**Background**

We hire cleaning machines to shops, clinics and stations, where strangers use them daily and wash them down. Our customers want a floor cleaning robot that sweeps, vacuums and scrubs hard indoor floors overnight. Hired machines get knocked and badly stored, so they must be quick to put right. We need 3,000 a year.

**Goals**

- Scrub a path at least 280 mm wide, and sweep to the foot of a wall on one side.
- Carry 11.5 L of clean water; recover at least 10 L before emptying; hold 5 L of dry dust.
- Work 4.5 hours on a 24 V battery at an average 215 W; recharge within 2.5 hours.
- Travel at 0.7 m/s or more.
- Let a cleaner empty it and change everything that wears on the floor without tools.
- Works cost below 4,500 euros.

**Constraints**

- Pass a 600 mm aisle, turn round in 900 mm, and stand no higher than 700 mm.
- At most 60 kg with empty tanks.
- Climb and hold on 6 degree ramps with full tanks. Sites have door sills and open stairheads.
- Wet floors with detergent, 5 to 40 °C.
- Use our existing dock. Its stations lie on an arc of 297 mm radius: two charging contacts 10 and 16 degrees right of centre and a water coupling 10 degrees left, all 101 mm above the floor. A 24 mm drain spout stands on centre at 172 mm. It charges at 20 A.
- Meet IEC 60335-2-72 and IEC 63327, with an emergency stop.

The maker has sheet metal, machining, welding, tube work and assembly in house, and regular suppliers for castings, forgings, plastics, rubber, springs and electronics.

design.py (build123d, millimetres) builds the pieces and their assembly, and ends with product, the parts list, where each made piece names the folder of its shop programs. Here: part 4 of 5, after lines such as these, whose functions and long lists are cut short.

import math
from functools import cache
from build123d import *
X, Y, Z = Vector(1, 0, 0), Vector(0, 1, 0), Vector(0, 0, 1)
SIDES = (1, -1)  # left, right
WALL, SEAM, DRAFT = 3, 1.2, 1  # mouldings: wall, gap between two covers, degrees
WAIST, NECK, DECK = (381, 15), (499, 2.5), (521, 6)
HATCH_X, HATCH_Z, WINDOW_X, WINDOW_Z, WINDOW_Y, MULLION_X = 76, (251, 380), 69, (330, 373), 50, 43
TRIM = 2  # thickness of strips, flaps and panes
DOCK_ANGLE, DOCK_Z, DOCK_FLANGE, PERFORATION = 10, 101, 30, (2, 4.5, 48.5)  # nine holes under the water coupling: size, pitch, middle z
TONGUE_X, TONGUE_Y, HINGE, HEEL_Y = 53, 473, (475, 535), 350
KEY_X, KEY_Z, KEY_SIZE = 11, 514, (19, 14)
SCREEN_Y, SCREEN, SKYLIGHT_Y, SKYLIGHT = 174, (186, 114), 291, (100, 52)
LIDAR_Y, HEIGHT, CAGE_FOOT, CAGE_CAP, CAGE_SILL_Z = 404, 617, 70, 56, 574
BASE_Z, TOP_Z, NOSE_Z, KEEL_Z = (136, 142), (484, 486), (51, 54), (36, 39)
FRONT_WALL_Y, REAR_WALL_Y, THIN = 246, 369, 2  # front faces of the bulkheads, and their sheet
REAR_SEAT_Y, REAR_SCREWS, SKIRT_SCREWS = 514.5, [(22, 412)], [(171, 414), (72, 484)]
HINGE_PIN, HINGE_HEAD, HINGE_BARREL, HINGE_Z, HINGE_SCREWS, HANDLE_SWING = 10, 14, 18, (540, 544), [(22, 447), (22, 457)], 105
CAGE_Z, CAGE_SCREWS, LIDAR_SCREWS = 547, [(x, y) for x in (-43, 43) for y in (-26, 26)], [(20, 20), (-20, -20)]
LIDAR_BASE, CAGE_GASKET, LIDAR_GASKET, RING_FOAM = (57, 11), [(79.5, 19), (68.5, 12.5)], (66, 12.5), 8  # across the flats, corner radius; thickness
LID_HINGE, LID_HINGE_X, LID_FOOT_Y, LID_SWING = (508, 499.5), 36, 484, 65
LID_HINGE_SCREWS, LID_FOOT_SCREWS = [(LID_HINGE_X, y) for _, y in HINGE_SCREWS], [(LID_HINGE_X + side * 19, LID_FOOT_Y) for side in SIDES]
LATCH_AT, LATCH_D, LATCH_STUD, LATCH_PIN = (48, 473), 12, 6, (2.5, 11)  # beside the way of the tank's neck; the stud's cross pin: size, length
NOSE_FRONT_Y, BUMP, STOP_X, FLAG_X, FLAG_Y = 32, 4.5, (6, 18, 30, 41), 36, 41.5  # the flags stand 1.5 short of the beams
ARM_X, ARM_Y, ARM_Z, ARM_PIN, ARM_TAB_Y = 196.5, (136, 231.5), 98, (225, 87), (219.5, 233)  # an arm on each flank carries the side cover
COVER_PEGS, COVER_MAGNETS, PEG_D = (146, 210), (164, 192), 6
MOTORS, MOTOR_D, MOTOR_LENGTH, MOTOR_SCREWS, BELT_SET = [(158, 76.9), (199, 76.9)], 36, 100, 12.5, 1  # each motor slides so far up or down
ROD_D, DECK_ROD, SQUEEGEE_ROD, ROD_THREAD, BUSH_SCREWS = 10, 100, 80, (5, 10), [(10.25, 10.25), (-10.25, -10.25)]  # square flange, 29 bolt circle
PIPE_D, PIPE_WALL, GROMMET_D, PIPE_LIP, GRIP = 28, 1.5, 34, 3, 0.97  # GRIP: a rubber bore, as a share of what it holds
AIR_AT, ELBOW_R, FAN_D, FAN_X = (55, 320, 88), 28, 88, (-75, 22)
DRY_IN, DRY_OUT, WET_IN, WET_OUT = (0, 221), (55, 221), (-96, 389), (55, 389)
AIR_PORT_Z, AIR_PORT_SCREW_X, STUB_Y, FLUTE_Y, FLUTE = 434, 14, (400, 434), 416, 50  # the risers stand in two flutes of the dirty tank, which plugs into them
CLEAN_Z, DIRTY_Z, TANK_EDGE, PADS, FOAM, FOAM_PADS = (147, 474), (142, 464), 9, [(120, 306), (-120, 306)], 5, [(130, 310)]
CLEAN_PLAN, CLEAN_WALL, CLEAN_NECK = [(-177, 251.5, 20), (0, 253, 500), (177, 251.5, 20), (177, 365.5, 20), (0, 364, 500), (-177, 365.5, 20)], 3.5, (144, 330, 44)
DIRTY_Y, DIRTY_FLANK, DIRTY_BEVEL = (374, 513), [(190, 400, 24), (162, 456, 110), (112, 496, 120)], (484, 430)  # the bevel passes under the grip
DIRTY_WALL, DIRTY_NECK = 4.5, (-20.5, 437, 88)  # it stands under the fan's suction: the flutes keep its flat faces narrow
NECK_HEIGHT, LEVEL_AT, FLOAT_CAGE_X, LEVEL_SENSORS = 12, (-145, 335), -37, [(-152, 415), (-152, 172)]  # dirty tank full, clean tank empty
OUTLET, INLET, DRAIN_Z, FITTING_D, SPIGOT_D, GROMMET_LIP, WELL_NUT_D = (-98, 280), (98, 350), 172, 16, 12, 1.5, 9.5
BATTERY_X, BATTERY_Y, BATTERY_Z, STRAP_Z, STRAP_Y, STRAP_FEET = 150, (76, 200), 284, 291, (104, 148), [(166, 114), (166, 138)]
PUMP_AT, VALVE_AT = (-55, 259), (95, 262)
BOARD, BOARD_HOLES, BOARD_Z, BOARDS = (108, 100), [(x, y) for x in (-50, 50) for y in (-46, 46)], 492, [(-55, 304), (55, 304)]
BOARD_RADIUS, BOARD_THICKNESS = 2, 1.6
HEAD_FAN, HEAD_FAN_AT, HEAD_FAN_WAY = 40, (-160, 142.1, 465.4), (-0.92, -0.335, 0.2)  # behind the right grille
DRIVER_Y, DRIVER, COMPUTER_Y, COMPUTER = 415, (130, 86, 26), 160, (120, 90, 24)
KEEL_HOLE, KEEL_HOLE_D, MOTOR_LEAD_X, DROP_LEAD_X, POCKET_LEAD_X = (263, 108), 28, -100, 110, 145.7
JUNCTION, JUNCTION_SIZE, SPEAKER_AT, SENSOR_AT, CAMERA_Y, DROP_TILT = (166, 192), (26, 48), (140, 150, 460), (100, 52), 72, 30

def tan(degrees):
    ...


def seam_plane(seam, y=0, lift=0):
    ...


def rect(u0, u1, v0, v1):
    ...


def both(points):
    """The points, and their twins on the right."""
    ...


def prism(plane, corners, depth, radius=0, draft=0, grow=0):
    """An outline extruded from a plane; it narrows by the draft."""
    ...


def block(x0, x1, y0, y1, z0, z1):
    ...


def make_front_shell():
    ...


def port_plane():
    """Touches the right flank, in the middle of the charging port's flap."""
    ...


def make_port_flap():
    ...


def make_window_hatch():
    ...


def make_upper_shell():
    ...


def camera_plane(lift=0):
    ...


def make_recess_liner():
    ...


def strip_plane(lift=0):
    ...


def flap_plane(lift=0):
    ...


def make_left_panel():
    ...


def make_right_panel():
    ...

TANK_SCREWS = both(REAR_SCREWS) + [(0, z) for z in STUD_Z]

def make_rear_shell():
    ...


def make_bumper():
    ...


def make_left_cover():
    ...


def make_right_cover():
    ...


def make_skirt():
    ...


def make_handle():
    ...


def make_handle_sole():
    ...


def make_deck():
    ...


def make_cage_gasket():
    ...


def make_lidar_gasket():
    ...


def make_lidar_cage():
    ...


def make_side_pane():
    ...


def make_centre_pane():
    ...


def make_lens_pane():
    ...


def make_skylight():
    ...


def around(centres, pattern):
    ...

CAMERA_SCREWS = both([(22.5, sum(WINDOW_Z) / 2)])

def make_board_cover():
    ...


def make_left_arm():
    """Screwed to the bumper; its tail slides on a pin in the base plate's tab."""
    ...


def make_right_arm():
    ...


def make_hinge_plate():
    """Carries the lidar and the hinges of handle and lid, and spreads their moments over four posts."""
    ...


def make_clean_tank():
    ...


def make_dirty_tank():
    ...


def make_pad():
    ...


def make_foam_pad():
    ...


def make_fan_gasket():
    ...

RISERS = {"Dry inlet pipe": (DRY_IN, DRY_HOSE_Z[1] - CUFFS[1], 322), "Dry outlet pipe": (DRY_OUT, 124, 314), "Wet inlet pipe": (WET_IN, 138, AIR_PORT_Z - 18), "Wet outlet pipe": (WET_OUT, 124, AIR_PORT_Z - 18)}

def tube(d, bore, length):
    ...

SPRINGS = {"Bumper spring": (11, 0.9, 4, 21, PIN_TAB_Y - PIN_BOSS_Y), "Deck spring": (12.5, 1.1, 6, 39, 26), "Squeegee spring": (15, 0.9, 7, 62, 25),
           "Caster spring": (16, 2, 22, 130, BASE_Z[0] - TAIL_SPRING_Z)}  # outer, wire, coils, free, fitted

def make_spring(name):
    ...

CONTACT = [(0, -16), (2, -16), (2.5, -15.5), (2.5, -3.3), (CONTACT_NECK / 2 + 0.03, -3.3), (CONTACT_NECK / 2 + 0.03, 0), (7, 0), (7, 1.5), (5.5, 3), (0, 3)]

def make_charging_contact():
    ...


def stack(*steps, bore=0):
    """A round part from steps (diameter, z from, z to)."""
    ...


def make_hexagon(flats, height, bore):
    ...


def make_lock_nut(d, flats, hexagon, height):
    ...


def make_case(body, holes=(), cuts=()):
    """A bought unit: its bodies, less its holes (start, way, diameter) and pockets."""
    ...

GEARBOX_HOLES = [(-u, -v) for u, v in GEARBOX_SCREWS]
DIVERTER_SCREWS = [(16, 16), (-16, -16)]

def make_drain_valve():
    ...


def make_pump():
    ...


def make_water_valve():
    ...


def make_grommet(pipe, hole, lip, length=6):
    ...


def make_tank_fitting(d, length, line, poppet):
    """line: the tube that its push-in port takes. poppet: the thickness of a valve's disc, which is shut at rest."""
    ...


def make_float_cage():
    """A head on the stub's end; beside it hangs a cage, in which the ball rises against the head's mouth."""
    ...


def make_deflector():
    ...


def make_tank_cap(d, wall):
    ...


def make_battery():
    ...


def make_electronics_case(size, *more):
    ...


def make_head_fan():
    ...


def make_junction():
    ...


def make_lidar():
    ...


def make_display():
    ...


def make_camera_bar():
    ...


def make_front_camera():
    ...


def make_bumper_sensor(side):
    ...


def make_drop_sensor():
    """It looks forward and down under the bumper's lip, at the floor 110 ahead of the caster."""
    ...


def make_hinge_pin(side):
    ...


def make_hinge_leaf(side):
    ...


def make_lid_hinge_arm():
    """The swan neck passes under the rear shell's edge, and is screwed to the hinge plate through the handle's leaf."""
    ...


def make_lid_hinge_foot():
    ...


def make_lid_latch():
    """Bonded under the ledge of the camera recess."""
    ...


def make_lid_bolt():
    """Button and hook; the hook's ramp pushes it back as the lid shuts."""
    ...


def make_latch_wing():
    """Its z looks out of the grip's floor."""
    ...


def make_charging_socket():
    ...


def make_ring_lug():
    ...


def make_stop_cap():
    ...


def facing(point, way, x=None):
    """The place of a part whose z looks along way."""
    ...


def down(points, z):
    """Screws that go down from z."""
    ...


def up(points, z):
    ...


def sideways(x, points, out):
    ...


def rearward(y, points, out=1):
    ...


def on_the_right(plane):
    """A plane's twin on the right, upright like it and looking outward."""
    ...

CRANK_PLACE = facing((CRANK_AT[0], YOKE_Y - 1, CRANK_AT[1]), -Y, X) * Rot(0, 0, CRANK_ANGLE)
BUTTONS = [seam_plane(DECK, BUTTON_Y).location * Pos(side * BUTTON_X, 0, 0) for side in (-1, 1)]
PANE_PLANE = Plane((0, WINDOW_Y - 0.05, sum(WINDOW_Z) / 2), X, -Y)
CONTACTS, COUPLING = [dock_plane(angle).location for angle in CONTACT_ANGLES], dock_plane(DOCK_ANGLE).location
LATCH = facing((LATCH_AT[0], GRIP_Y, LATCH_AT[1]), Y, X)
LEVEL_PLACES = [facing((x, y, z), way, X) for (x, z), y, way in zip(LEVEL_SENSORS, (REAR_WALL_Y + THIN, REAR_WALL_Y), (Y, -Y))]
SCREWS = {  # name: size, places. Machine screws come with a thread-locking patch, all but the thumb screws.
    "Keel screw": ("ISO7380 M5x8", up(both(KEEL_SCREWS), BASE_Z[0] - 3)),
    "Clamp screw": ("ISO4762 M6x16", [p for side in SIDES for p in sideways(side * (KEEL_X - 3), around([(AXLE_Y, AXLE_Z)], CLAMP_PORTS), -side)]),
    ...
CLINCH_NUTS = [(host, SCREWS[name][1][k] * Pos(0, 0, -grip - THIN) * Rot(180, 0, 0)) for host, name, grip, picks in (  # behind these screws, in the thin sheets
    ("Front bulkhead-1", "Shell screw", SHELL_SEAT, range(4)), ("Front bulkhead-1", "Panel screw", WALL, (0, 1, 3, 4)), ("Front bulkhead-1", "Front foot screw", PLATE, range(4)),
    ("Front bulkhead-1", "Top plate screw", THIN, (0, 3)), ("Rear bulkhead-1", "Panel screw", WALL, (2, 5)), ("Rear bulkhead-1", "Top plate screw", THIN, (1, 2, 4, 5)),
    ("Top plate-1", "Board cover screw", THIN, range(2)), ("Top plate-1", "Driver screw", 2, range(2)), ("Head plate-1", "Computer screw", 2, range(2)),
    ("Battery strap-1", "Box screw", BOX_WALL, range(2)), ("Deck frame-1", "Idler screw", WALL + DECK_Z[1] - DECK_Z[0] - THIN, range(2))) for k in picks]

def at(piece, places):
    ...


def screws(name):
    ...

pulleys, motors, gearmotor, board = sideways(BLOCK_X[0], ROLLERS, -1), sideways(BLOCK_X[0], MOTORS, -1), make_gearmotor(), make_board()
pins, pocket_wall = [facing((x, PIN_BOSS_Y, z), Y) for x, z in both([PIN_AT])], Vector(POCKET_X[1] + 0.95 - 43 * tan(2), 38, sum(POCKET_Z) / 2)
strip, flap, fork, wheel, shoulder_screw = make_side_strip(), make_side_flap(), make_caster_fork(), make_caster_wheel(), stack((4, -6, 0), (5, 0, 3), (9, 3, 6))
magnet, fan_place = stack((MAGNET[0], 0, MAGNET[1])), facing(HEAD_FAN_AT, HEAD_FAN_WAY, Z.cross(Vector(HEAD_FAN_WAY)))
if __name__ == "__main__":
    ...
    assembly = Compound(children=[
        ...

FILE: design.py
        Pos(*DRY_OUT, 299) * tube(PIPE_D + 4, PIPE_D * GRIP, 14),  # Filter collar-1
        make_clean_tank(),  # Clean tank-1
        make_dirty_tank(),  # Dirty tank-1
        *at(make_pad(), down(PADS, BASE_Z[1]) + down(both([(50, sum(STRAP_Y) / 2)]), BATTERY_Z)),  # Pad
        *at(make_foam_pad(), rearward(FRONT_WALL_Y + THIN, both(FOAM_PADS)) + rearward(REAR_WALL_Y, both(FOAM_PADS), -1)),  # Foam pad
        Pos(*CLEAN_NECK[:2], CLEAN_Z[1] + NECK_HEIGHT) * make_tank_cap(CLEAN_NECK[2], CLEAN_WALL),  # Clean tank cap-1
        Pos(*DIRTY_NECK[:2], DIRTY_Z[1] + NECK_HEIGHT) * make_tank_cap(DIRTY_NECK[2], DIRTY_WALL),  # Dirty tank cap-1
        Pos(WET_OUT[0], STUB_Y[1] + 10, AIR_PORT_Z) * make_float_cage(),  # Float shutoff-1
        facing((WET_IN[0], STUB_Y[1], AIR_PORT_Z), Y, Z) * make_deflector(),  # Deflector-1
        Pos(*OUTLET, CLEAN_Z[0]) * make_tank_fitting(22, 36, 4, 0),  # Strainer-1
        Pos(*INLET, CLEAN_Z[0]) * make_tank_fitting(16, 12, 8, 2),  # Fill valve-1
        facing((0, DIRTY_Y[1], DRAIN_Z), Y) * make_drain_valve(),  # Drain valve-1
        *at(make_case([stack((WELL_NUT_D + 0.1, -14, 0), (13, 0, REAR_SEAT_Y - DIRTY_Y[1]))], [((0, 0, 2), Z * -14, 5)]), rearward(DIRTY_Y[1], TANK_SCREWS)),  # Well nut
        LATCH * stack((LATCH_D, -WALL - 1, 0), (16, 0, 2), bore=LATCH_STUD + 0.06),  # Tank latch-1
        LATCH * make_latch_wing(),  # Latch wing-1
        COUPLING * stack((SPIGOT_D, -12, GROMMET_LIP), (DOCK_FLANGE, GROMMET_LIP, 3), bore=7),  # Dock coupling-1
        *at(make_grommet(SPIGOT_D, FITTING_D, GROMMET_LIP), down([OUTLET, INLET], CLEAN_Z[0]) + up([LEVEL_AT], CLEAN_Z[1]) + [COUPLING * Rot(180, 0, 0)]),  # Fitting grommet
        Pos(*LEVEL_AT, CLEAN_Z[1]) * stack((8, -14, -7), (SPIGOT_D, -7, GROMMET_LIP), (17, GROMMET_LIP, 9)),  # Level switch-1
        *at(prism(Plane.XY, rect(-16, 16, -10, 10), 2.5, 2), LEVEL_PLACES),  # Level sensor
        Pos(*PUMP_AT, KEEL_Z[1]) * make_pump(),  # Water pump-1
        Pos(*VALVE_AT, KEEL_Z[1]) * make_water_valve(),  # Water valve-1
        make_battery(),  # Battery-1
        *at(make_junction(), down(both([JUNCTION]), BASE_Z[1])),  # Bulkhead connector
        Pos(*BOARDS[1], BOARD_Z) * board,  # Power board-1
        Pos(*BOARDS[0], BOARD_Z) * board,  # Controller board-1
        *at(tube(4.2, 3, BOARD_Z - TOP_Z[0]), down(around(BOARDS, BOARD_HOLES), TOP_Z[0])),  # Standoff
        make_board_cover(),  # Board cover-1
        Pos(0, DRIVER_Y, TOP_Z[1]) * make_electronics_case(DRIVER, block(-60, 60, -31, -19, 2, 38)),  # Wheel driver-1
        Pos(0, COMPUTER_Y, TOP_Z[1]) * make_electronics_case(COMPUTER),  # Vision computer-1
        facing(SPEAKER_AT, X) * stack((36, 0, 7), (30, 7, 10)),  # Speaker-1
        fan_place * make_head_fan(),  # Head fan-1
        fan_place * make_fan_gasket(),  # Fan gasket-1
        facing((0, CAMERA_Y, CAMERA_SCREWS[0][1]), -Y, X) * make_front_camera(),  # Front camera-1
        camera_plane(0.05).location * make_camera_bar(),  # Camera bar-1
        *at(prism(Plane.XY, rect(-13, 13, -6, 6), 3, 1.5), [facing((side * pocket_wall.X, pocket_wall.Y, pocket_wall.Z), Vector(-side, -tan(2), 0), Z) for side in SIDES]),  # Pocket camera
        Pos(0, SKYLIGHT_Y, 535) * stack((32, -3, 0), (23.9, 0, 13)),  # Ceiling camera-1
        Pos(FLAG_X, 42, NOSE_Z[1]) * make_bumper_sensor(1),  # Left bumper sensor-1
        Pos(-FLAG_X, 42, NOSE_Z[1]) * make_bumper_sensor(-1),  # Right bumper sensor-1
        *at(make_drop_sensor(), down(both([SENSOR_AT]), NOSE_Z[0])),  # Drop sensor
        *at(make_charging_contact(), CONTACTS),  # Charging contact
        *at(tube(10, 5.3, 1), [p * Pos(0, 0, CONTACT[3][1] - 1) for p in CONTACTS]),  # Contact washer
        *at(make_ring_lug(), [p * Pos(0, 0, CONTACT[3][1] - 2) for p in CONTACTS]),  # Contact lug
        *at(make_lock_nut(5, 8, 4.7, 6.2), [p * Pos(0, 0, CONTACT[3][1] - 2) * Rot(180, 0, 90) for p in CONTACTS]),  # Contact nut
        make_bumper(),  # Bumper-1
        make_left_cover(),  # Left cover-1
        make_right_cover(),  # Right cover-1
        make_left_arm(),  # Left arm-1
        make_right_arm(),  # Right arm-1
        *at(shoulder_screw, [p for side in SIDES for p in sideways(side * (ARM_X - 0.5), [ARM_PIN], side)]),  # Arm pin

        *at(magnet, [p for side in SIDES for p in sideways(side * (ARM_X + THIN), [(y, ARM_PIN[1]) for y in COVER_MAGNETS], side)]),  # Cover magnet
        *at(stack((6, -10, 0), bore=5), pins),  # Bumper insert
        *at(stack((5, -9.5, 0), (5.97, 0, 20), (10, 20, 24.5)), pins),  # Bumper pin
        *at(make_spring("Bumper spring"), pins),  # Bumper spring
        *at(stack((8, 12, 19), (12, 19, 20), bore=6.15), pins),  # Bumper bush
        make_front_shell(),  # Front shell-1
        port_plane().location * make_port_flap(),  # Port flap-1
        port_plane().location * make_charging_socket(),  # Charging socket-1
        make_window_hatch(),  # Window hatch-1
        PANE_PLANE.location * make_centre_pane(),  # Centre pane-1
        PANE_PLANE.location * make_lens_pane(),  # Lens pane-1
        *at(make_side_pane(), [PANE_PLANE.location * Pos(side * (MULLION_X + WINDOW_X) / 2, 0, 0) for side in SIDES]),  # Side pane
        make_left_panel(),  # Left panel-1
        make_right_panel(),  # Right panel-1
        strip_plane(0.05).location * strip,  # Side strip-1
        Plane((-strip_plane(TRIM + 0.05).origin.X, 0, 0), Y, Vector(1, 0, -tan(0.75))).location * strip,  # Side strip-2
        flap_plane(0.05).location * flap,  # Side flap-1
        on_the_right(flap_plane(0.05)) * Pos(2, 0, 0) * flap,  # Side flap-2
        make_rear_shell(),  # Rear shell-1
        make_skirt(),  # Skirt-1
        make_upper_shell(),  # Upper shell-1
        make_recess_liner(),  # Recess liner-1
        make_lid_latch(),  # Lid latch-1
        make_lid_bolt(),  # Lid bolt-1
        *at(make_lid_hinge_foot(), down(both([(LID_HINGE_X, 0)]), 0)),  # Lid hinge foot
        *at(make_lid_hinge_arm(), down(both([(LID_HINGE_X, 0)]), 0)),  # Lid hinge arm
        make_deck(),  # Top deck-1
        seam_plane(DECK, SCREEN_Y).offset(0.05 - TRIM).location * make_display(),  # Touchscreen-1
        seam_plane(DECK, SKYLIGHT_Y).offset(0.05 - TRIM).location * make_skylight(),  # Skylight-1
        BUTTONS[0] * make_case([stack((22, -34, 0), (34, 0, 1.2))], [((0, 0, -6), Z * 8, 16)]),  # Stop switch-1
        BUTTONS[0] * make_stop_cap(),  # Stop button-1
        BUTTONS[1] * make_case([stack((22, -22, 0), (25, 0, 1))], cuts=[stack((19, 0.4, 2), bore=17)]),  # Power key-1
        *at(make_hexagon(27, 4, 22), [p * Pos(0, 0, -4 - WALL) for p in BUTTONS]),  # Button nut
        Pos(0, LIDAR_Y, 0) * make_lidar_cage(),  # Lidar cage-1
        seam_plane(DECK, LIDAR_Y - 1.5).offset(-WALL - RING_FOAM).location * make_cage_gasket(),  # Cage gasket-1
        Pos(0, LIDAR_Y, HINGE_Z[1]) * make_lidar_gasket(),  # Lidar gasket-1
        make_hinge_plate(),  # Hinge plate-1
        Pos(0, LIDAR_Y, CAGE_Z - WALL) * make_lidar(),  # Lidar-1
        make_handle(),  # Handle-1
        make_handle_sole(),  # Handle sole-1
        *at(prism(Plane.XY, rect(-KEY_SIZE[0] / 2, KEY_SIZE[0] / 2, -KEY_SIZE[1] / 2, KEY_SIZE[1] / 2), -8, 3, 0, -0.08), [facing((side * KEY_X, 49.8, KEY_Z), -Y, X) for side in SIDES]),  # Handle key
        Pos(0, *HINGE) * make_hinge_leaf(1),  # Left hinge-1
        Pos(0, *HINGE) * make_hinge_leaf(-1),  # Right hinge-1
        Pos(0, *HINGE) * make_hinge_pin(1),  # Left hinge pin-1
        Pos(0, *HINGE) * make_hinge_pin(-1),  # Right hinge pin-1
        *screws("Keel screw"),  # Keel screw
        *screws("Clamp screw"),  # Clamp screw
        *screws("Cap screw"),  # Cap screw
        *screws("Keel unit screw"),  # Keel unit screw
        *screws("Crank motor screw"),  # Crank motor screw
        *screws("Upper bush screw"),  # Upper bush screw
        *screws("Lower bush screw"),  # Lower bush screw
        *screws("Base screw"),  # Base screw
        *screws("Strap screw"),  # Strap screw
        *screws("Front foot screw"),  # Front foot screw
        *screws("Rear foot screw"),  # Rear foot screw
        *screws("Top plate screw"),  # Top plate screw
        *screws("Driver screw"),  # Driver screw
        *screws("Computer screw"),  # Computer screw
        *screws("Head screw"),  # Head screw
        *screws("Board screw"),  # Board screw
        *screws("Camera screw"),  # Camera screw
        *screws("Box screw"),  # Box screw
        *screws("Lid screw"),  # Lid screw
        *screws("Nose wall screw"),  # Nose wall screw
        *screws("Nose screw"),  # Nose screw
        *screws("Brush motor screw"),  # Brush motor screw
        *screws("Drop sensor screw"),  # Drop sensor screw
        *screws("Bumper sensor screw"),  # Bumper sensor screw
        *screws("Tab screw"),  # Tab screw
        *screws("Lap screw"),  # Lap screw
        *screws("Block screw"),  # Block screw
        *screws("Motor screw"),  # Motor screw
        *screws("Belt cover screw"),  # Belt cover screw
        *screws("Idler screw"),  # Idler screw
        *screws("Hood screw"),  # Hood screw
        *screws("Deck rod screw"),  # Deck rod screw
        *screws("Squeegee rod screw"),  # Squeegee rod screw
        *screws("Carrier screw"),  # Carrier screw
        *screws("Band screw"),  # Band screw
        *screws("Skirt screw"),  # Skirt screw
        *screws("Shell screw"),  # Shell screw
        *screws("Panel screw"),  # Panel screw
        *screws("Tank screw"),  # Tank screw
        *screws("Stud screw"),  # Stud screw
        *screws("Air port screw"),  # Air port screw
        *screws("Board cover screw"),  # Board cover screw
        *screws("Rear caster screw"),  # Rear caster screw
        *screws("Lid foot screw"),  # Lid foot screw
        *screws("Lid arm screw"),  # Lid arm screw
        *screws("Deck screw"),  # Deck screw
        *screws("Post screw"),  # Post screw
        *screws("Hinge screw"),  # Hinge screw
        *screws("Cage screw"),  # Cage screw
        *screws("Lidar screw"),  # Lidar screw
    ])

    def n(name, *numbers):
        """Copies by name: n("Pad", 3) the first three, n("Pad", 6, 7) the sixth to the seventh; all, for a screw."""
        first, last = (1, len(SCREWS[name][1])) if name in SCREWS else numbers if len(numbers) == 2 else (1, numbers[0] if numbers else 1)
        return [f"{name}-{k}" for k in range(first, last + 1)]

    def one(*names):
        return [f"{name}-1" for name in names]

    def made(names, material, finish, **more):
        return {name: {"folder": name.lower().replace(" ", "_"), "material": material, "finish": finish, **more} for name in names.split(", ")}

    def bought(name, finish, grams, material=None, threads=(), **more):
        return {"bought": name, "finish": finish, "grams": grams, **({"material": material} if material else {}), **({"threads": list(threads)} if threads else {}), **more}

    def thread(d, start, way, male=False, pitch=None):
        return {"male": male, "d": d, "pitch": pitch or {3: 0.5, 4: 0.7, 5: 0.8, 6: 1, 10: 1.5}[d], "from": list(start), "to": list(Vector(start) + way)}

    def put(copies, way, travel=650, **more):
        return {"put": [copies] if isinstance(copies, str) else copies, "from": list(way), "travel": travel, **more}

    def via(copies, *moves):
        return {"put": [copies] if isinstance(copies, str) else copies, "path": [list(m) for m in moves]}

    def drive_in(name, travel=650):
        """The steps that put a set of screws, each along its own axis."""
        ways = {}
        for copy, place in zip(n(name), SCREWS[name][1]):
            ways.setdefault(tuple(round(v, 4) for v in Plane(place).z_dir), []).append(copy)
        return [put(copies, way, travel) for way, copies in ways.items()]

    def clinch(host, aside=Y):
        """The steps that press a sheet's nuts in; those between two facing tabs come from aside."""
        ways = {f"Clinch nut-{k}": Plane(place).z_dir for k, (sheet, place) in enumerate(CLINCH_NUTS, 1) if sheet == host}
        return [via(nut, way * 8, aside * 100) if abs(way.X) > 0.5 else put(nut, way) for nut, way in ways.items()]

    def group(name, first, *steps):
        return {"group": name, "steps": [{"put": [first] if isinstance(first, str) else first}, *steps]}

    def hinge(name, on, moves, point, axis, **more):
        return {"name": name, "type": "hinge", "on": on, "moves": moves, "at": list(point), "axis": list(axis), **more}

    def slide(name, on, moves, point, axis, travel, **more):
        return {"name": name, "type": "slide", "on": on, "moves": moves, "at": list(point), "axis": list(axis), "range": travel, **more}

    def cable(d, colour, *corners):
        """Straight runs between corners, each on the frame or given as (body, point), with bends of three diameters and more."""
        bodies, spots = zip(*[(p[0], Vector(p[1])) if isinstance(tuple(p)[0], str) else ("frame", Vector(p)) for p in corners])
        runs = [b - a for a, b in zip(spots, spots[1:])]
        cuts = [0, *(3.3 * d * tan(a.get_angle(b) / 2) + 0.5 for a, b in zip(runs, runs[1:])), 0]
        fits = [min(1, (run.length - 0.5) / max(a + b, 1)) for run, a, b in zip(runs, cuts, cuts[1:])]
        cuts = [cut * min(fits[max(k - 1, 0):k + 1]) for k, cut in enumerate(cuts)]
        through = [[bodies[k + end], list(spots[k + end] + run.normalized() * cuts[k + end] * (1 - 2 * end)), list(run.normalized())] for k, run in enumerate(runs) for end in (0, 1)]
        return {"d": d, "finish": f"{colour} rubber", "through": through}

    BLACK, GLOSS, GREY, STEEL, DARK = "#303032 plastic", "#1f1f21 plastic", "#4a4e56 paint", "zinc steel", "#2a2a2c paint"
    HUB_MOTOR, CASTER = "servo hub motor 5.5 inch 24 V 100 W 4 N m, spring-applied brake 6 N m, encoder 4096, IP65", "twin wheel swivel caster 35 mm, M10 stem"
    TAIL_CASTER = "twin wheel swivel caster 35 mm on a plunger of 22 mm travel, flanged"
    LID_HINGES, LID_LATCH, TANK_LATCH = "swan neck torque hinge 6 N m with end stop", "push-button slam latch with its spring", "quarter-turn wing stud 6 with cross pin, in a flanged housing 12 with stops and detents"
    BRUSH_MOTOR, CRANK_MOTOR = "DC motor 24 V 15 W with worm gear 40:1, 150 rpm", "DC motor 24 V 5 W with worm gear 600:1, 10 rpm, end switches"
    ROLLER_MOTOR, ACTUATOR = "brushless DC motor 24 V 60 W with 3.7:1 gear head, 810 rpm, Hall sensors and driver", "linear actuator 24 V 250 N, 25 mm stroke, self-locking, end switches"
    FAN, DIVERTER, STOP = "brushless vacuum motor 24 V 150 W with bypass fan and driver", "3-way air valve 28 mm with motor 24 V 3 W", "emergency stop switch 22 mm, 2 NC, latching"
    FILTER = "pleated air filter H13 98 x 38 x 58, with rubber collar"
    LEFT_HINGE, RIGHT_HINGE = "torque hinge 2 N m with detents and 30 N m end stop, left, hollow knurled pin with three wires, Hall switch", "torque hinge 2 N m with detents and 30 N m end stop, right, knurled pin"
    gearbox_threads = [thread(3, (u, v, 0), Z * 8) for u, v in GEARBOX_HOLES]
    pieces = {
        **made("Base plate, Nose wall, Front bulkhead, Battery strap, Top plate, Hinge plate, Left arm, Right arm, Axle cap, Crank", "mild steel S235", STEEL),
        **made("Keel, Nose plate, Deck frame", "mild steel S235", DARK),
        **made("Rear bulkhead, Head plate, Squeegee carrier", "aluminium 5052-H32", "aluminium"),
        **made("Front band, Rear band, Drip bar", "stainless steel 304", "stainless steel"),
        **made("Spindle", "stainless steel 303", "stainless steel"),
        **made("Deck rod, Squeegee rod", "steel C45", "chrome", threads=[thread(ROD_THREAD[0], (0, 0, 0), Z * ROD_THREAD[1])]),
        **made("Charging contact", "brass C360", "nickel", threads=[thread(5, (0, 0, -5), Z * -11, True)]),
        **made("Axle clamp, Bearing block", "aluminium 6061-T6", "aluminium"),
        **made("Lidar cage", "aluminium A380", "#b4b9c2 paint"),
        **made("Front shell, Window hatch, Upper shell, Top deck", "PC-ABS", BLACK),
        **made("Port flap", "TPE", "#303032 rubber"),
        **made("Board cover", "ABS V0", "#8c9096 plastic"),
        **made("Bumper, Left cover, Right cover", "PC-ABS", GLOSS),
        **made("Left panel, Right panel, Rear shell, Side flap", "ABS", GREY),
        **made("Recess liner", "ABS", "#18181a plastic"),
        **made("Side strip, Skylight", "PC", "#141416 plastic"),
        **made("Centre pane, Side pane", "PC", "#3c3c40 plastic"),
        **made("Lens pane", "PC", "#505056 plastic"),
        **made("Skirt", "PP", BLACK),
        **made("Litter tray", "ABS", BLACK),
        **made("Dust box, Dust lid", "ABS", "#8c9096 plastic"),
        **made("Brush hood, Suction duct, Idler plate, Belt cover, Squeegee frame, Handle, Handle sole", "PA6-GF30", BLACK),
        **made("Yellow tab", "acetal (POM)", "#e6e020 plastic"),
        **made("Brush hub", "PA6", "#e6e020 plastic"),
        **made("Front blade, Rear blade", "rubber NR", "#2f7fc0 rubber"),
        **made("Tray lip, Guard lip, Pad, Lid gasket", "rubber EPDM", "black rubber"),
        **made("Fan sleeve, Foam pad, Fan gasket, Cage gasket, Lidar gasket", "foam", "#404040 rubber"),
        **made("Clean tank", "HDPE", "#dfe6ea plastic"),
        **made("Dirty tank", "HDPE", "#7d858c plastic"),
        **made(", ".join([*RISERS, "Tank stub"]), "PVC", "#9a9da0 plastic"),
        **made(", ".join(SPRINGS), "stainless steel 304", "stainless steel"),
        **made("Power board, Controller board", "FR4", "green"),
        **{name: {"bought": size} for name, (size, _) in SCREWS.items()},
        **{name: {"bought": size} for name, size in {
            "Caster nut": "ISO7040 M10", "Lift nut": "ISO7040 M6", "Contact nut": "ISO7040 M5", "Contact washer": "ISO7089 M5", "Bearing outer": "BEARING 688", "Bearing inner": "BEARING 688", "Drive pin": "ISO2338 3x16",
            "Drive bearing outer": "BEARING 698", "Drive bearing inner": "BEARING 698", "Crank pin": "ISO2338 5x12", "Pulley set screw": "ISO4026 M3x3", "Crank set screw": "ISO4026 M3x6", "Lid insert": "INSERT M4x8", "Bumper insert": "INSERT M5x10",
            "Standoff": "STANDOFF M3x8", "Clinch nut": "CLINCH M4", "Gauge insert": "INSERT M4x6", "Tray magnet": "MAGNET 12x4", "Cover magnet": "MAGNET 12x4", "Hub magnet": "MAGNET 12x4"}.items()},  # the bearings are stainless, 2RS
        **dict.fromkeys(("Lid screw", "Idler screw"), bought("knurled thumb screw DIN 464 M4 x 8", "stainless steel", 9, "stainless steel", [thread(4, (0, 0, 0), Z * -8, True)])),
        **dict.fromkeys(("Gauge pin", "Arm pin"), bought("shoulder screw 5 x 3, M4", "stainless steel", 2.5, "stainless steel", [thread(4, (0, 0, 0), Z * -6, True)])),
        "Wheel stator": bought(HUB_MOTOR, "steel", 2000),
        "Wheel rotor": bought(HUB_MOTOR, "#3a3a3c paint", 1100),
        "Tyre": bought(HUB_MOTOR, "#2c2c2e rubber", 200, "rubber"),
        "Caster stem": bought(CASTER, STEEL, 45, threads=[thread(10, (0, 0, NOSE_Z[0]), Z * 17, True)]),
        "Caster fork": bought(CASTER, DARK, 50),
        "Caster wheel": bought(CASTER, "#3a3a3c plastic", 30),
        "Rear caster housing": bought(TAIL_CASTER, STEEL, 110),
        "Rear caster plunger": bought(TAIL_CASTER, STEEL, 90),
        "Rear caster fork": bought(TAIL_CASTER, DARK, 50),
        "Rear caster wheel": bought(TAIL_CASTER, "#3a3a3c plastic", 30),
        "Gauge wheel": bought("guide wheel 27 x 9, bore 5", BLACK, 4, "acetal (POM)"),
        "Side brush motor": bought(BRUSH_MOTOR, "steel", 170, threads=gearbox_threads),
        "Side brush shaft": bought(BRUSH_MOTOR, "steel", 12),
        "Bristles": bought("side brush bristle ring, 12 nylon bundles, 224 mm", "#161616 plastic", 12, "PA6", flexible=True),
        "Crank motor": bought(CRANK_MOTOR, "steel", 170, threads=gearbox_threads),
        "Crank shaft": bought(CRANK_MOTOR, "steel", 8),
        "Drip bar plug": bought("tube plug 4", "black rubber", 0.2, "rubber EPDM"),
        "Drip reducer": bought("push-in reducer, 6 to 4 tube", "#5a5e64 plastic", 3, "acetal (POM)"),
        "Lip seal": bought("shaft seal 10x16x4", "black rubber", 1, "rubber NBR"),
        "Sweeping roller": bought("bristle roller brush 48 x 330", "#26262a plastic", 300, "PP"),
        "Scrubbing roller": bought("microfibre roller 30 x 330", "#44464a plastic", 190, "PP"),
        "Roller pulley": bought("GT2 pulley 20 teeth, 9 mm belt, two flanges, bore 8", "aluminium", 4, "aluminium", [thread(3, (4, 0, 18.5), X * 3)]),
        "Motor pulley": bought("GT2 pulley 20 teeth, 9 mm belt, two flanges, bore 6", "aluminium", 5, "aluminium", [thread(3, (3, 0, 18.5), X * 4)]),
        "Sweeping belt": bought("GT2 toothed belt 146 x 9", "black rubber", 2, "rubber"),
        "Scrubbing belt": bought("GT2 toothed belt 164 x 9", "black rubber", 2, "rubber"),
        "Roller motor": bought(ROLLER_MOTOR, DARK, 340, threads=[thread(3, (side * MOTOR_SCREWS, 0, 0), Z * -6) for side in SIDES]),
        "Roller motor rotor": bought(ROLLER_MOTOR, "steel", 85),
        "Linear bush": bought("flanged linear plain bearing 10x19x55, polymer liner", "aluminium", 45, "aluminium"),
        "Lift actuator": bought(ACTUATOR, "aluminium", 380),
        "Lift rod": bought(ACTUATOR, "stainless steel", 45, threads=[thread(6, (0, 0, 88), Z * 11, True)]),
        "Fan housing": bought(FAN, BLACK, 780),
        "Fan impeller": bought(FAN, "aluminium", 220),
        "Air diverter": bought(DIVERTER, "#5a5e64 plastic", 260, threads=[thread(4, (u, v, KEEL_Z[1] - AIR_AT[2]), Z * 8) for u, v in DIVERTER_SCREWS]),
        "Diverter plug": bought(DIVERTER, "white plastic", 35),
        "Suction hose": bought("silicone hose elbow 90 degrees, 28 bore, long leg", "#3a6fb0 rubber", 48, "silicone"),
        "Outlet hose": bought("silicone hose elbow 90 degrees, 28 bore", "#3a6fb0 rubber", 38, "silicone"),
        "Dry hose": bought("deep-fold rubber bellows with cuffs, 28 bore, 53 long, 21 stroke", "black rubber", 14, "rubber EPDM"),
        "Wet hose": bought("wire-reinforced stretch hose with cuffs, 28 bore, 215 long", "#3c3c40 rubber", 60, "TPU"),
        "Air port": bought("flanged socket elbow for 28 pipe", "#9a9da0 plastic", 55, "PVC", [thread(4, (side * AIR_PORT_SCREW_X, REAR_WALL_Y + THIN - WET_IN[1], 12), Y * 7) for side in SIDES]),
        "Well nut": bought("blind well nut M5, with brass insert", "black rubber", 3, "rubber EPDM", [thread(5, (0, 0, 1.5), Z * -13.5)]),
        "Tank latch": bought(TANK_LATCH, DARK, 4),
        "Latch wing": bought(TANK_LATCH, DARK, 8),
        "Lid hinge foot": bought(LID_HINGES, STEEL, 55, threads=[thread(4, (x - LID_HINGE_X, y, TOP_Z[1]), Z * 4) for x, y in LID_FOOT_SCREWS]),
        "Lid hinge arm": bought(LID_HINGES, STEEL, 60),
        "Lid latch": bought(LID_LATCH, BLACK, 18, "ABS"),
        "Lid bolt": bought(LID_LATCH, "#18181a plastic", 7, "acetal (POM)"),
        **dict.fromkeys(("Pipe grommet", "Tank grommet"), bought("pipe grommet 28 x 34", "black rubber", 5, "rubber EPDM")),
        "Fitting grommet": bought("pipe grommet 12 x 16", "black rubber", 1, "rubber EPDM"),
        "Cable grommet": bought("open grommet 24 x 28", "black rubber", 1, "rubber EPDM"),
        "Dust bag": bought("nonwoven dust bag 6 L with collar", "#f0ece0 plastic", 45, "felt"),
        "Air filter": bought(FILTER, "#f2f2f2 plastic", 66, "PP"),
        "Filter collar": bought(FILTER, "black rubber", 4, "rubber EPDM"),
        "Clean tank cap": bought("vented tank plug 37", "#2f7fc0 rubber", 12, "rubber EPDM"),
        "Dirty tank cap": bought("tank plug 79", "#e6e020 rubber", 45, "rubber EPDM"),
        "Float shutoff": bought("float ball shutoff in cage for 28 pipe", "white plastic", 48, "PVC"),
        "Deflector": bought("pipe cowl with side outlet for 28 pipe", "white plastic", 14, "PVC"),
        "Strainer": bought("tank outlet strainer, 100 mesh, spigot 12, push-in 4", "white plastic", 22, "PP"),
        "Fill valve": bought("tank check valve, spigot 12, push-in 8", "white plastic", 10, "PP"),
        "Drain valve": bought("self-sealing drain coupling 24 bore, flanged, opened by the dock's spout", "#5a5e64 plastic", 12, "PP"),
        "Dock coupling": bought("panel hose coupling, spigot 12, push-in 8", "#5a5e64 plastic", 5, "acetal (POM)"),
        "Water pump": bought("diaphragm pump 24 V 5 W 0.3 L/min, push-in 4", "#5a5e64 plastic", 110, threads=[thread(4, (x, 0, 0), Z * 8) for x in (-20, 20)]),
        "Water valve": bought("solenoid valve 24 V 4 W, normally closed, push-in 4", BLACK, 90, threads=[thread(4, (0, y, 0), Z * 8) for y in (-8, 8)]),
        "Level switch": bought("optical level switch 5 V, spigot 12", "white plastic", 8),
        "Level sensor": bought("capacitive level sensor 5 V, through the tank's wall, shielded behind", BLACK, 4),
        "Battery": bought("LiFePO4 battery 24 V 40 Ah, 8 cells, with 60 A fuse, protection board and thermistor", "#2b4f86 plastic", 9000),
        "Contact lug": bought("ring terminal M5, 4 mm2", "brass", 2, "copper"),
        "Charging socket": bought("sealed DC charging socket 29 V 10 A, keyed", BLACK, 12),
        "Head fan": bought("fan 40 x 10, 12 V 1 W, 14 m3/h", BLACK, 15),
        "Bulkhead connector": bought("sealed bulkhead connector, keyed, 5 x 25 A and 27 x 5 A", "#d06a1e plastic", 70, "PBT-GF30"),
        "Wheel driver": bought("dual servo driver 24 V 2 x 15 A, CAN, with safe torque off and two brake outputs", DARK, 420),
        "Vision computer": bought("embedded vision computer 12 V 25 W with IMU and radio", "aluminium", 480),
        "Speaker": bought("speaker 36 mm 3 W", "#161616 plastic", 22),
        "Front camera": bought("depth camera 5 V 2 W, USB", "#161616 plastic", 90, threads=[thread(3, (x, 0, 0), Z * 6) for x, _ in CAMERA_SCREWS]),
        "Camera bar": bought("depth and colour camera bar 5 V 2 W, USB", "#0e0e10 plastic", 55),
        "Pocket camera": bought("time-of-flight camera module 5 V 0.5 W, CAN", "#08080a plastic", 4),
        "Ceiling camera": bought("camera module 5 V 0.5 W, USB", "#161616 plastic", 12),
        "Left bumper sensor": bought("slotted optical switch 5 V, ear right", "#161616 plastic", 4),
        "Right bumper sensor": bought("slotted optical switch 5 V, ear left", "#161616 plastic", 4),
        "Drop sensor": bought("infrared drop sensor 5 V", "#161616 plastic", 6),
        "Bumper pin": bought("shoulder screw ISO 7379 6 x 20, M5", "stainless steel", 8, "stainless steel", [thread(5, (0, 0, 0), Z * -9.5, True)]),
        "Bumper bush": bought("flanged polymer bush 6x8x8", "#d8d0a0 plastic", 1, "acetal (POM)"),
        "Touchscreen": bought("8 inch touchscreen with bonded glass, 12 V 4 W", "#55585e plastic", 260, "glass"),
        "Stop switch": bought(STOP, "#e6e020 plastic", 35, threads=[thread(22, (0, 0, 0), Z * -14, True, 1.5)]),
        "Stop button": bought(STOP, "#d81820 plastic", 10),
        "Power key": bought("latching push button 22 mm, flush, 24 V", BLACK, 18, threads=[thread(22, (0, 0, 0), Z * -14, True, 1.5)]),
        "Button nut": bought("panel nut M22x1.5", BLACK, 3, "PA6", [thread(22, (0, 0, 0), Z * 4, False, 1.5)]),
        "Lidar": bought("2D lidar 12 V 3 W, 12 Hz, Ethernet", "#141416 plastic", 160, threads=[thread(3, (*p, 0), Z * 6) for p in LIDAR_SCREWS]),
        "Handle key": bought("sealed key switch 19 x 14", "#48484c plastic", 3),
        "Left hinge": bought(LEFT_HINGE, STEEL, 70),
        "Left hinge pin": bought(LEFT_HINGE, "steel", 45),
        "Right hinge": bought(RIGHT_HINGE, STEEL, 70),
        "Right hinge pin": bought(RIGHT_HINGE, "steel", 45),
    }

    def roller_body(k, name):
        return one(name) + [f"{piece}-{k}" for piece in ("Spindle", "Drive pin", "Roller pulley", "Pulley set screw", "Bearing inner")] + [f"Drive bearing inner-{k + step}" for step in (0, 2)]

    def nuts(host):
        return [f"Clinch nut-{k}" for k, (sheet, _) in enumerate(CLINCH_NUTS, 1) if sheet == host]

    def all_screws(names):
        return [copy for name in names.split(", ") for copy in n(name + " screw")]

    bodies = {
        "frame": one("Base plate"),
        "left wheel": one("Wheel rotor", "Tyre"), "right wheel": ["Wheel rotor-2", "Tyre-2"],
        "caster fork": one("Caster fork"), "caster wheel": one("Caster wheel"),
        "rear plunger": one("Rear caster plunger"), "rear fork": one("Rear caster fork"), "rear wheel": one("Rear caster wheel"),
        "side brush": one("Side brush shaft", "Brush hub", "Bristles", "Hub magnet"),
        "lift rod": one("Lift rod", "Lift nut"),
        "brush deck": one("Deck frame", "Brush hood", "Suction duct", "Drip bar", "Drip bar plug", "Drip reducer", "Bearing block", "Sweeping belt", "Scrubbing belt", "Belt cover", "Idler plate", "Litter tray", "Tray lip", "Guard lip")
        + nuts("Deck frame-1") + n("Drive bearing outer", 4) + n("Bearing outer", 2) + n("Lip seal", 4) + n("Roller motor", 2) + n("Deck rod", 2) + n("Tray magnet", 3) + n("Gauge insert", 2) + n("Gauge pin", 2)
        + all_screws("Block, Motor, Belt cover, Idler, Hood, Deck rod"),
        "left gauge wheel": ["Gauge wheel-1"], "right gauge wheel": ["Gauge wheel-2"],
        "sweeping roller": roller_body(1, "Sweeping roller"), "scrubbing roller": roller_body(2, "Scrubbing roller"),
        "sweeping rotor": one("Roller motor rotor", "Motor pulley") + ["Pulley set screw-3"], "scrubbing rotor": ["Roller motor rotor-2", "Motor pulley-2", "Pulley set screw-4"],
        "squeegee": one("Squeegee frame", "Front blade", "Rear blade", "Front band", "Rear band", "Squeegee carrier") + n("Squeegee rod", 2) + all_screws("Squeegee rod, Carrier, Band"),
        "crank": one("Crank shaft", "Crank", "Crank pin", "Crank set screw"),
        "impeller": one("Fan impeller"), "diverter plug": one("Diverter plug"),
        "bumper": one("Bumper", "Left cover", "Right cover", "Left arm", "Right arm") + all_screws("Lap, Tab") + n("Bumper insert", 2) + n("Bumper pin", 2) + n("Pocket camera", 2) + n("Yellow tab", 2) + n("Cover magnet", 4),
        "head": one("Upper shell", "Recess liner", "Camera bar", "Lid latch", "Top deck", "Touchscreen", "Skylight", "Ceiling camera", "Stop switch", "Stop button", "Power key", "Lidar cage", "Lidar", "Hinge plate", "Left hinge", "Right hinge",
                    "Head plate", "Vision computer", "Speaker", "Head fan", "Fan gasket", "Cage gasket", "Lidar gasket") + n("Button nut", 2) + n("Lid hinge arm", 2) + nuts("Head plate-1") + all_screws("Computer, Head, Deck, Post, Hinge, Lid arm, Cage, Lidar"),
        "lid bolt": one("Lid bolt"),
        "handle": one("Handle", "Handle sole", "Left hinge pin", "Right hinge pin") + n("Handle key", 2),
        "dirty tank": one("Dirty tank", "Dirty tank cap", "Float shutoff", "Deflector", "Drain valve", "Rear shell", "Tank latch") + n("Tank stub", 2) + n("Tank grommet", 3) + n("Well nut", 4) + all_screws("Tank, Stud"),
        "latch wing": one("Latch wing"),
    }

    def joined(how, host, copies):
        return [[copy, host, how] for copy in copies]

    joins = [
        *joined("press", "Bumper-1", n("Bumper insert", 2)), *joined("press", "Dust box-1", n("Lid insert", 2)),  # knurled, and melted in
        ["Gauge insert-1", "Idler plate-1", "press"], ["Gauge insert-2", "Belt cover-1", "press"],
        ["Drip reducer-1", "Drip bar-1", "press"],  # the teeth of its collet bite on the tube
        *joined("press", "Top plate-1", n("Standoff", 8)), *joined("press", "Nose plate-1", n("Bumper bush", 2)), *joined("press", "Keel-1", n("Cable grommet", 2)),
        *joined("press", "Bearing block-1", n("Drive bearing outer", 4) + n("Lip seal", 2)), *joined("press", "Idler plate-1", n("Bearing outer", 2) + n("Lip seal", 3, 4)),
        *[[f"Drive pin-{k}", f"Spindle-{k}", "press"] for k in (1, 2)], ["Crank pin-1", "Crank-1", "press"], *joined("press", "Handle-1", one("Left hinge pin", "Right hinge pin")),
        *joined("press", "Base plate-1", n("Pipe grommet", 3)), *joined("press", "Dust box-1", n("Pipe grommet", 4, 5)),
        *joined("press", "Dirty tank-1", n("Tank grommet", 3) + n("Well nut", 4) + one("Dirty tank cap")), *joined("press", "Clean tank-1", n("Fitting grommet", 3) + one("Clean tank cap")),
        *[[fitting, grommet, "press"] for fitting, grommet in zip(one("Strainer", "Fill valve", "Level switch", "Dock coupling") + n("Tank stub", 2) + one("Drain valve") + n("Air port", 2), n("Fitting grommet", 4) + n("Tank grommet", 3) + n("Pipe grommet", 7, 8))],
        *[[nut, host, "press"] for nut, (host, _) in zip(n("Clinch nut", len(CLINCH_NUTS)), CLINCH_NUTS)],
        *joined("press", "Dry inlet pipe-1", ["Pipe grommet-1", "Pipe grommet-4", "Dust bag-1", "Dry hose-1"]), *joined("press", "Dry outlet pipe-1", ["Pipe grommet-2", "Pipe grommet-5", "Filter collar-1", "Suction hose-1"]),
        ["Wet hose-1", "Wet inlet pipe-1", "press"], *joined("press", "Wet outlet pipe-1", ["Pipe grommet-3", "Outlet hose-1"]),
        *[[a, b, "glue"] for a, b in zip(one("Wet inlet pipe", "Wet outlet pipe", "Deflector", "Float shutoff"), n("Air port", 2) + n("Tank stub", 2))],
        *joined("press", "Air diverter-1", one("Suction hose", "Outlet hose") + ["Pipe grommet-6"]), *joined("press", "Fan housing-1", n("Fan sleeve", 2) + ["Pipe grommet-6"]),
        *joined("press", "Skirt-1", ["Fitting grommet-4"] + n("Charging contact", 2)), ["Port flap-1", "Charging socket-1", "press"], ["Tank latch-1", "Rear shell-1", "glue"],
        *joined("glue", "Base plate-1", n("Pad", 2)), *joined("glue", "Battery strap-1", n("Pad", 3, 4)), *[["Clean tank-1", pad, "rests"] for pad in n("Pad", 2)],
        *joined("glue", "Front bulkhead-1", n("Foam pad", 2)), *joined("glue", "Rear bulkhead-1", n("Foam pad", 3, 4) + n("Level sensor", 2)),
        *joined("glue", "Litter tray-1", n("Tray magnet", 3) + one("Tray lip")), *joined("magnet", "Deck frame-1", n("Tray magnet", 3)), ["Bristles-1", "Brush hub-1", "glue"], ["Hub magnet-1", "Brush hub-1", "glue"], ["Hub magnet-1", "Side brush shaft-1", "magnet"],
        *[join for side, magnets in (("Left", n("Cover magnet", 2)), ("Right", n("Cover magnet", 3, 4))) for join in joined("glue", f"{side} cover-1", magnets) + joined("magnet", f"{side} arm-1", magnets)],
        ["Suction duct-1", "Brush hood-1", "weld"], *joined("glue", "Brush hood-1", one("Drip bar", "Guard lip")), ["Drip bar plug-1", "Drip bar-1", "press"], ["Handle sole-1", "Handle-1", "glue"], *joined("glue", "Handle-1", n("Handle key", 2)),
        ["Speaker-1", "Head plate-1", "glue"], *joined("glue", "Fan gasket-1", one("Head fan", "Upper shell")), *joined("glue", "Bumper-1", n("Pocket camera", 2)), *joined("glue", "Front shell-1", one("Window hatch", "Charging socket")),
        *joined("glue", "Window hatch-1", one("Centre pane", "Lens pane") + n("Side pane", 2)),
        *joined("glue", "Left panel-1", one("Side strip", "Side flap")), *joined("glue", "Right panel-1", ["Side strip-2", "Side flap-2"]),  # peel-off tape: they cover the panels' screws
        ["Recess liner-1", "Upper shell-1", "glue"], *joined("glue", "Recess liner-1", one("Camera bar", "Lid latch")), *joined("glue", "Top deck-1", one("Touchscreen", "Skylight", "Ceiling camera", "Cage gasket")),
        ["Lidar gasket-1", "Hinge plate-1", "glue"],
    ]

    normal, port, neck = seam_plane(DECK).z_dir, port_plane().z_dir, Vector(*DIRTY_NECK[:2])
    rings = lambda k, name="Bearing": [f"{name} outer-{k}", f"{name} inner-{k}"]
    order = [
        {"put": ["Base plate-1"]},
        put(n("Pad", 2) + n("Pipe grommet", 3) + n("Linear bush", 2) + n("Bulkhead connector", 2), Z), put(one("Lift actuator", "Lift rod"), Z), *drive_in("Upper bush screw"), *drive_in("Base screw"),
        put(n("Linear bush", 3, 4), -Z), *drive_in("Lower bush screw"),
        group("fan", one("Fan housing", "Fan impeller"), put("Fan sleeve-1", -X), put("Fan sleeve-2", X), put("Pipe grommet-6", X), put(one("Air diverter", "Diverter plug"), X), put("Suction hose-1", -Y), put("Outlet hose-1", Y)),
        group("keel", "Keel-1", via("Cable grommet-1", X * -10, Z * 200), via("Cable grommet-2", X * 10, Z * 200), put("Axle clamp-1", X), put("Axle clamp-2", -X), *[via(copy, X * side * -20, Z * 200) for side, copies in zip(SIDES, (n("Clamp screw")[:2], n("Clamp screw")[2:])) for copy in copies],
              via(one("Crank motor", "Crank shaft"), Y * -14, Z * 200), *drive_in("Crank motor screw"), put("Crank-1", Y), put("Crank pin-1", Y), put("Crank set screw-1", Plane(CRANK_PLACE).y_dir),
              put(one("Water pump", "Water valve"), Z), put("@fan", Z), *drive_in("Keel unit screw")),
        put("@keel", -Z), *drive_in("Keel screw"),
        put(one("Wheel stator", "Wheel rotor", "Tyre"), X), put(["Wheel stator-2", "Wheel rotor-2", "Tyre-2"], -X), put(n("Axle cap", 2), -Z), *drive_in("Cap screw"),
        put("Battery-1", Z), group("strap", "Battery strap-1", *clinch("Battery strap-1"), put(n("Pad", 3, 4), -Z), put("Front camera-1", -Y), *drive_in("Camera screw")), put("@strap", Z), *drive_in("Strap screw"),
        group("rear bulkhead", "Rear bulkhead-1", *clinch("Rear bulkhead-1", -Y), put(n("Air port", 2) + ["Level sensor-1"], Y), *drive_in("Air port screw"), put(n("Pipe grommet", 7, 8), Y),
              put(one("Wet inlet pipe", "Wet outlet pipe"), -Z), put(n("Foam pad", 3, 4) + ["Level sensor-2"], -Y)),
        put("@rear bulkhead", Z), *drive_in("Rear foot screw"), put("Wet hose-1", -Z),
        group("clean tank", "Clean tank-1", put(n("Fitting grommet", 2), -Z), put(one("Strainer", "Fill valve"), -Z), put("Fitting grommet-3", Z), put("Level switch-1", Z)), via("@clean tank", Y * -2, Z * 500),
        group("front bulkhead", "Front bulkhead-1", *clinch("Front bulkhead-1"), put(n("Foam pad", 2), Y)), via("@front bulkhead", Y * -3, Z * 500), *drive_in("Front foot screw"),
        group("dust box", "Dust box-1", put(n("Pipe grommet", 4, 5), -Z), put(n("Lid insert", 2), Z)), put("@dust box", Z), *drive_in("Box screw"),
        put(one("Dry inlet pipe", "Dry outlet pipe"), Z), put("Dry hose-1", -Z),
        group("bearings", "Bearing block-1", put(n("Lip seal", 2), X), *[put(rings(k, "Drive bearing"), -X) for k in (3, 4, 1, 2)], put(n("Spindle", 2), X), put("Drive pin-1", -Y), put("Drive pin-2", Y)),
        group("hood", "Brush hood-1", put("Suction duct-1", Z), put("Drip bar-1", -Z), put("Drip bar plug-1", -X)),
        *[group(name, host, put(f"Gauge insert-{k}", way), put(f"Gauge wheel-{k}", way), put(f"Gauge pin-{k}", way), *more) for name, host, k, way, more in (
            ("idler", "Idler plate-1", 1, X, [put(rings(1), -X), put(rings(2), -X), put(n("Lip seal", 3, 4), -X)]), ("belt cover", "Belt cover-1", 2, -X, []))],

        group("brush deck", "Deck frame-1", *clinch("Deck frame-1"), put(n("Deck rod", 2), Z), *drive_in("Deck rod screw"), *[via([f"Roller motor-{k}", f"Roller motor rotor-{k}"], X * 24, Z * -200) for k in (1, 2)], *drive_in("Motor screw"),
              put("@bearings", X), *drive_in("Block screw"), put(n("Roller pulley", 2) + n("Motor pulley", 2), -X), *[via(copy, Y * -5, X * -100) for copy in n("Pulley set screw", 4)],
              {"put": one("Sweeping belt", "Scrubbing belt"), "in_place": "wound"},  # slipped over the pulleys, then tightened by sliding the motors up
              put("@belt cover", -X), *drive_in("Belt cover screw"),
              via("@hood", X * 30, Z * -200), *drive_in("Hood screw"), put("Guard lip-1", -Y), via("Drip reducer-1", Z * 13, Y * 100), put(one("Sweeping roller", "Scrubbing roller"), X), put("@idler", X), *drive_in("Idler screw")),
        put("Deck spring-1", -Z), put("@brush deck", -Z), put("Lift nut-1", -Z),
        group("skirt", "Skirt-1", *[put(copy, Plane(COUPLING).z_dir) for copy in ("Fitting grommet-4", "Dock coupling-1")],
              *[put(f"{piece}-{k}", Plane(place).z_dir * way, 40) for k, place in enumerate(CONTACTS, 1) for piece, way in (("Charging contact", 1), ("Contact washer", -1), ("Contact lug", -1), ("Contact nut", -1))]),
        put("@skirt", -Z), *drive_in("Skirt screw"),
        group("squeegee", "Squeegee frame-1", put("Front blade-1", -Y), put("Front band-1", -Y), put("Rear blade-1", Y), put("Rear band-1", Y), *drive_in("Band screw"),
              put("Squeegee carrier-1", Z), *drive_in("Carrier screw")),
        put(n("Squeegee rod", 2), -Z), put(n("Squeegee spring", 2), -Z), via("@squeegee", Y * 6, Z * -200), *drive_in("Squeegee rod screw"),
        put("Caster spring-1", -Z), put(one("Rear caster housing", "Rear caster plunger", "Rear caster fork", "Rear caster wheel"), -Z), *drive_in("Rear caster screw"),
        group("bumper", "Bumper-1", put(n("Bumper insert", 2), Y), put(n("Pocket camera", 2), -Y), put(one("Left arm", "Right arm"), Y), *drive_in("Lap screw")),
        group("nose", "Nose plate-1", put(one("Caster stem", "Caster fork", "Caster wheel"), -Z), put("Caster nut-1", Z), put(n("Bumper bush", 2), Y),
              put(one("Side brush motor", "Side brush shaft"), Z), *drive_in("Brush motor screw"), put(n("Drop sensor", 2), -Z), *drive_in("Drop sensor screw"),
              put(one("Left bumper sensor", "Right bumper sensor"), Z), *drive_in("Bumper sensor screw"),
              put(n("Bumper spring", 2), -Y), put("@bumper", -Y), put(n("Bumper pin", 2), Y)),
        put("Nose wall-1", -Y), *drive_in("Nose wall screw"), via("@nose", Z * -24, Y * -400), *drive_in("Nose screw"), put("Arm pin-1", X), put("Arm pin-2", -X),
        group("electronics", "Top plate-1", *clinch("Top plate-1"), put(n("Standoff", 8), -Z), put(one("Power board", "Controller board", "Wheel driver"), Z), *drive_in("Board screw"), *drive_in("Driver screw"),
              put("Board cover-1", Z), *drive_in("Board cover screw")),
        put("@electronics", Z), *drive_in("Top plate screw"),
        put("Clean tank cap-1", Z), put(one("Air filter", "Filter collar"), Z), put("Dust bag-1", Z), put("Lid gasket-1", Z), put("Dust lid-1", Z), *drive_in("Lid screw"),  # as in service, under the raised head
        group("front", "Front shell-1", put("Window hatch-1", -Y), put(one("Centre pane", "Lens pane") + n("Side pane", 2), -Y), put("Charging socket-1", -port, 40), put("Port flap-1", port)), put("@front", -Y), *drive_in("Shell screw"),
        put("Left panel-1", X), put("Right panel-1", -X), *drive_in("Panel screw"), put(one("Side strip", "Side flap"), X), put(["Side strip-2", "Side flap-2"], -X),
        group("handle", "Handle-1", put("Handle sole-1", -Z), put(n("Handle key", 2), -Y)),
        group("lidar", "Hinge plate-1", put("Lidar-1", Z), *drive_in("Lidar screw"), put("Lidar gasket-1", Z)),
        group("top deck", "Top deck-1", put(one("Touchscreen", "Skylight", "Power key"), normal), put(one("Stop switch", "Stop button"), normal), put(n("Button nut", 2), -normal), put("Ceiling camera-1", -Z),
              put("Cage gasket-1", -Z), put("Lidar cage-1", -Z), put("@lidar", -Z), *drive_in("Cage screw"), put("@handle", Z),
              via(one("Left hinge", "Left hinge pin"), X * -21, Z * -200), via(one("Right hinge", "Right hinge pin"), X * 21, Z * -200), *drive_in("Hinge screw")),
        group("liner", "Recess liner-1", put("Camera bar-1", -Y), put(one("Lid latch", "Lid bolt"), Y)),
        group("computer", "Head plate-1", *clinch("Head plate-1"), put("Speaker-1", X), put("Vision computer-1", Z), *drive_in("Computer screw")),
        group("head", "Upper shell-1", via("@liner", Y * 40, Z * -200), *[via(copy, Vector(HEAD_FAN_WAY) * -25, Z * -200) for copy in one("Fan gasket", "Head fan")], put("@top deck", Z), *drive_in("Deck screw"), *drive_in("Post screw"),
              put("@computer", -Z), *drive_in("Head screw"), *[via([f"Lid hinge arm-{k}", f"Lid hinge foot-{k}"], Z * -200) for k in (1, 2)], *drive_in("Lid arm screw")),
        via("@head", Y * 3.5, Vector(0, 0.5, 3), Z * 400), *drive_in("Lid foot screw", 20),
        group("dirty tank", "Dirty tank-1", put(n("Tank grommet", 2), -Y), put(n("Tank stub", 2), -Y), put(["Tank grommet-3"] + n("Well nut", 4), Y), put("Drain valve-1", Y),
              *[via(copy, Y * 11, X * (neck.X - x), Y * (neck.Y - STUB_Y[1] - y - 11), Z * 200) for copy, x, y in (("Deflector-1", WET_IN[0], 9), ("Float shutoff-1", WET_OUT[0] + FLOAT_CAGE_X / 2, 10))], put("Dirty tank cap-1", Z),
              put("Rear shell-1", Y), *drive_in("Tank screw"), *drive_in("Stud screw")),
        put("@dirty tank", Y), put(one("Tank latch", "Latch wing"), Y, turn={"at": list(LATCH.position), "axis": list(Y), "angle": 90}),
        group("tray", "Litter tray-1", put(n("Tray magnet", 3), Z), put("Tray lip-1", Y)), put("@tray", X),
        *[step for side, k, way, magnets in (("Left", 1, X, n("Cover magnet", 2)), ("Right", 2, -X, n("Cover magnet", 3, 4)))
          for step in (group(f"{side} cover", f"{side} cover-1", put(magnets, -way), put(f"Yellow tab-{k}", -Z), put(f"Tab screw-{k}", -Z)), put(f"@{side} cover", way))],
        group("side brush", "Brush hub-1", put("Hub magnet-1", -Z), put("Bristles-1", -Z)), put("@side brush", -Z),
    ]

    # Supply rails, all from the battery, LiFePO4 24 V 40 Ah, through its own 60 A fuse and the power board, which lies under a screwed cover:
    #   24 V wheels, 30 A at peak: relay K2 (35 A, its output sensed) and a 30 A fuse, to the dual servo driver (CAN from the controller),
    #     which drives both hub motors, reads their encoders and lifts their brakes. The controller switches a precharge on before K2, and off again once K2 is shut or if the output stays low.
    #   24 V cleaning, 12 A: relay K3 and a 15 A fuse, to the fan's and both roller motors' own drivers (speed from the controller).
    #   24 V small drives, 1.5 A: K3 and a 3 A fuse, to the controller's four H-bridges (side brush, brush lift, squeegee crank, air diverter) and two MOSFETs (pump, water valve).
    #     A 0.75 A resettable fuse in the side brush's output cuts it off when it jams.
    #   12 V, 3.4 A of 5: a 5 A fuse and the converter on the power board, switched by the power key, to the vision computer, which feeds screen, lidar, speaker, head fan and USB cameras.
    #   5 V, 1 A: converter on the controller, to the bumper switches, drop sensors, three level sensors and pocket cameras (CAN); 3.3 V to the handle's keys and its hinge switch.
    #   Charging, 20 A: dock contacts or charging socket, a 25 A fuse and relay K1 (35 A). A diode feeds the logic from the charger, which also overrides the power key,
    #     so that the controller sees the charger and closes K1 on a flat battery too.
    # One contact of the stop button lies in the coil circuit of K2 and K3, the other on the driver's safe torque off: the drives are cut, the brakes fall in, and the computer stays on.
    (jx, jy), plug_z, under_z, lid_z = JUNCTION, BASE_Z[1] + 20, BASE_Z[0] - 7, TOP_Z[1] + COMPUTER[2]
    inner_x, front_y = jx - JUNCTION_SIZE[0] / 2 + 0.2, jy - JUNCTION_SIZE[1] / 2 + 0.2

    def on(body, *points):
        return [(body, p) for p in points]

    def plug(k, x, y, rise):
        """Up from a socket on the controller (0) or the power board (1)."""
        return [(BOARDS[k][0] + x, BOARDS[k][1] + y, z) for z in (BOARD_Z + BOARD_THICKNESS, rise)]

    def onto(x, y, z, rise):
        return [(x, y, rise), (x, y, z)]

    def notch(side, y, z):
        """Out through the side of the boards' cover."""
        return [(side * x, y, z) for x in (90, 150)]

    def trunk(side, u, v):
        """Down the dry corner to a connector."""
        return onto(side * (jx + u), jy + v, plug_z, 496)

    def over_hinge(side, lane, lift=0):
        """Rearward on the top plate, round a bight beside the lid's hinge, and forward in the head."""
        out, back = side * (95 + 4.5 * lane), side * (78 - 4.5 * lane)
        return [(out, 430, 494 + lift), (out, 486, 494 + lift), *on("head", (back, 486, 508 + lift), (back, 408, 508 + lift))]

    def to_head(side, lane):
        """From a board, through the rear of the cover."""
        return [(side * (95 + 4.5 * lane), y, 503) for y in (338, 384)] + over_hinge(side, lane)

    def to_computer(side, lane, x):
        """On over the boards' cover, and down under the screen."""
        back = side * (78 - 4.5 * lane)
        return on("head", (back, 372, 534), (back, 244, 534), *onto(x, 192, lid_z, 526))

    def to_keel(side, v, dy, dz, *over):
        """From a connector's inner face, through the hole in the keel's side."""
        return [(side * inner_x, jy + v, under_z), (side * (132 - dy / 2), jy + v, under_z - 1), *over, (side * (136 + dy / 3), KEEL_HOLE[0] + dy, KEEL_HOLE[1] + dz), (side * 103, KEEL_HOLE[0] + dy, KEEL_HOLE[1] + dz)]

    def from_nose(side, u, *points):
        return [*[(p[0], (side * p[1][0], *p[1][1:])) if isinstance(p[0], str) else (side * p[0], *p[1:]) for p in points], (side * (jx + u), 148, under_z), (side * (jx + u), front_y, under_z)]
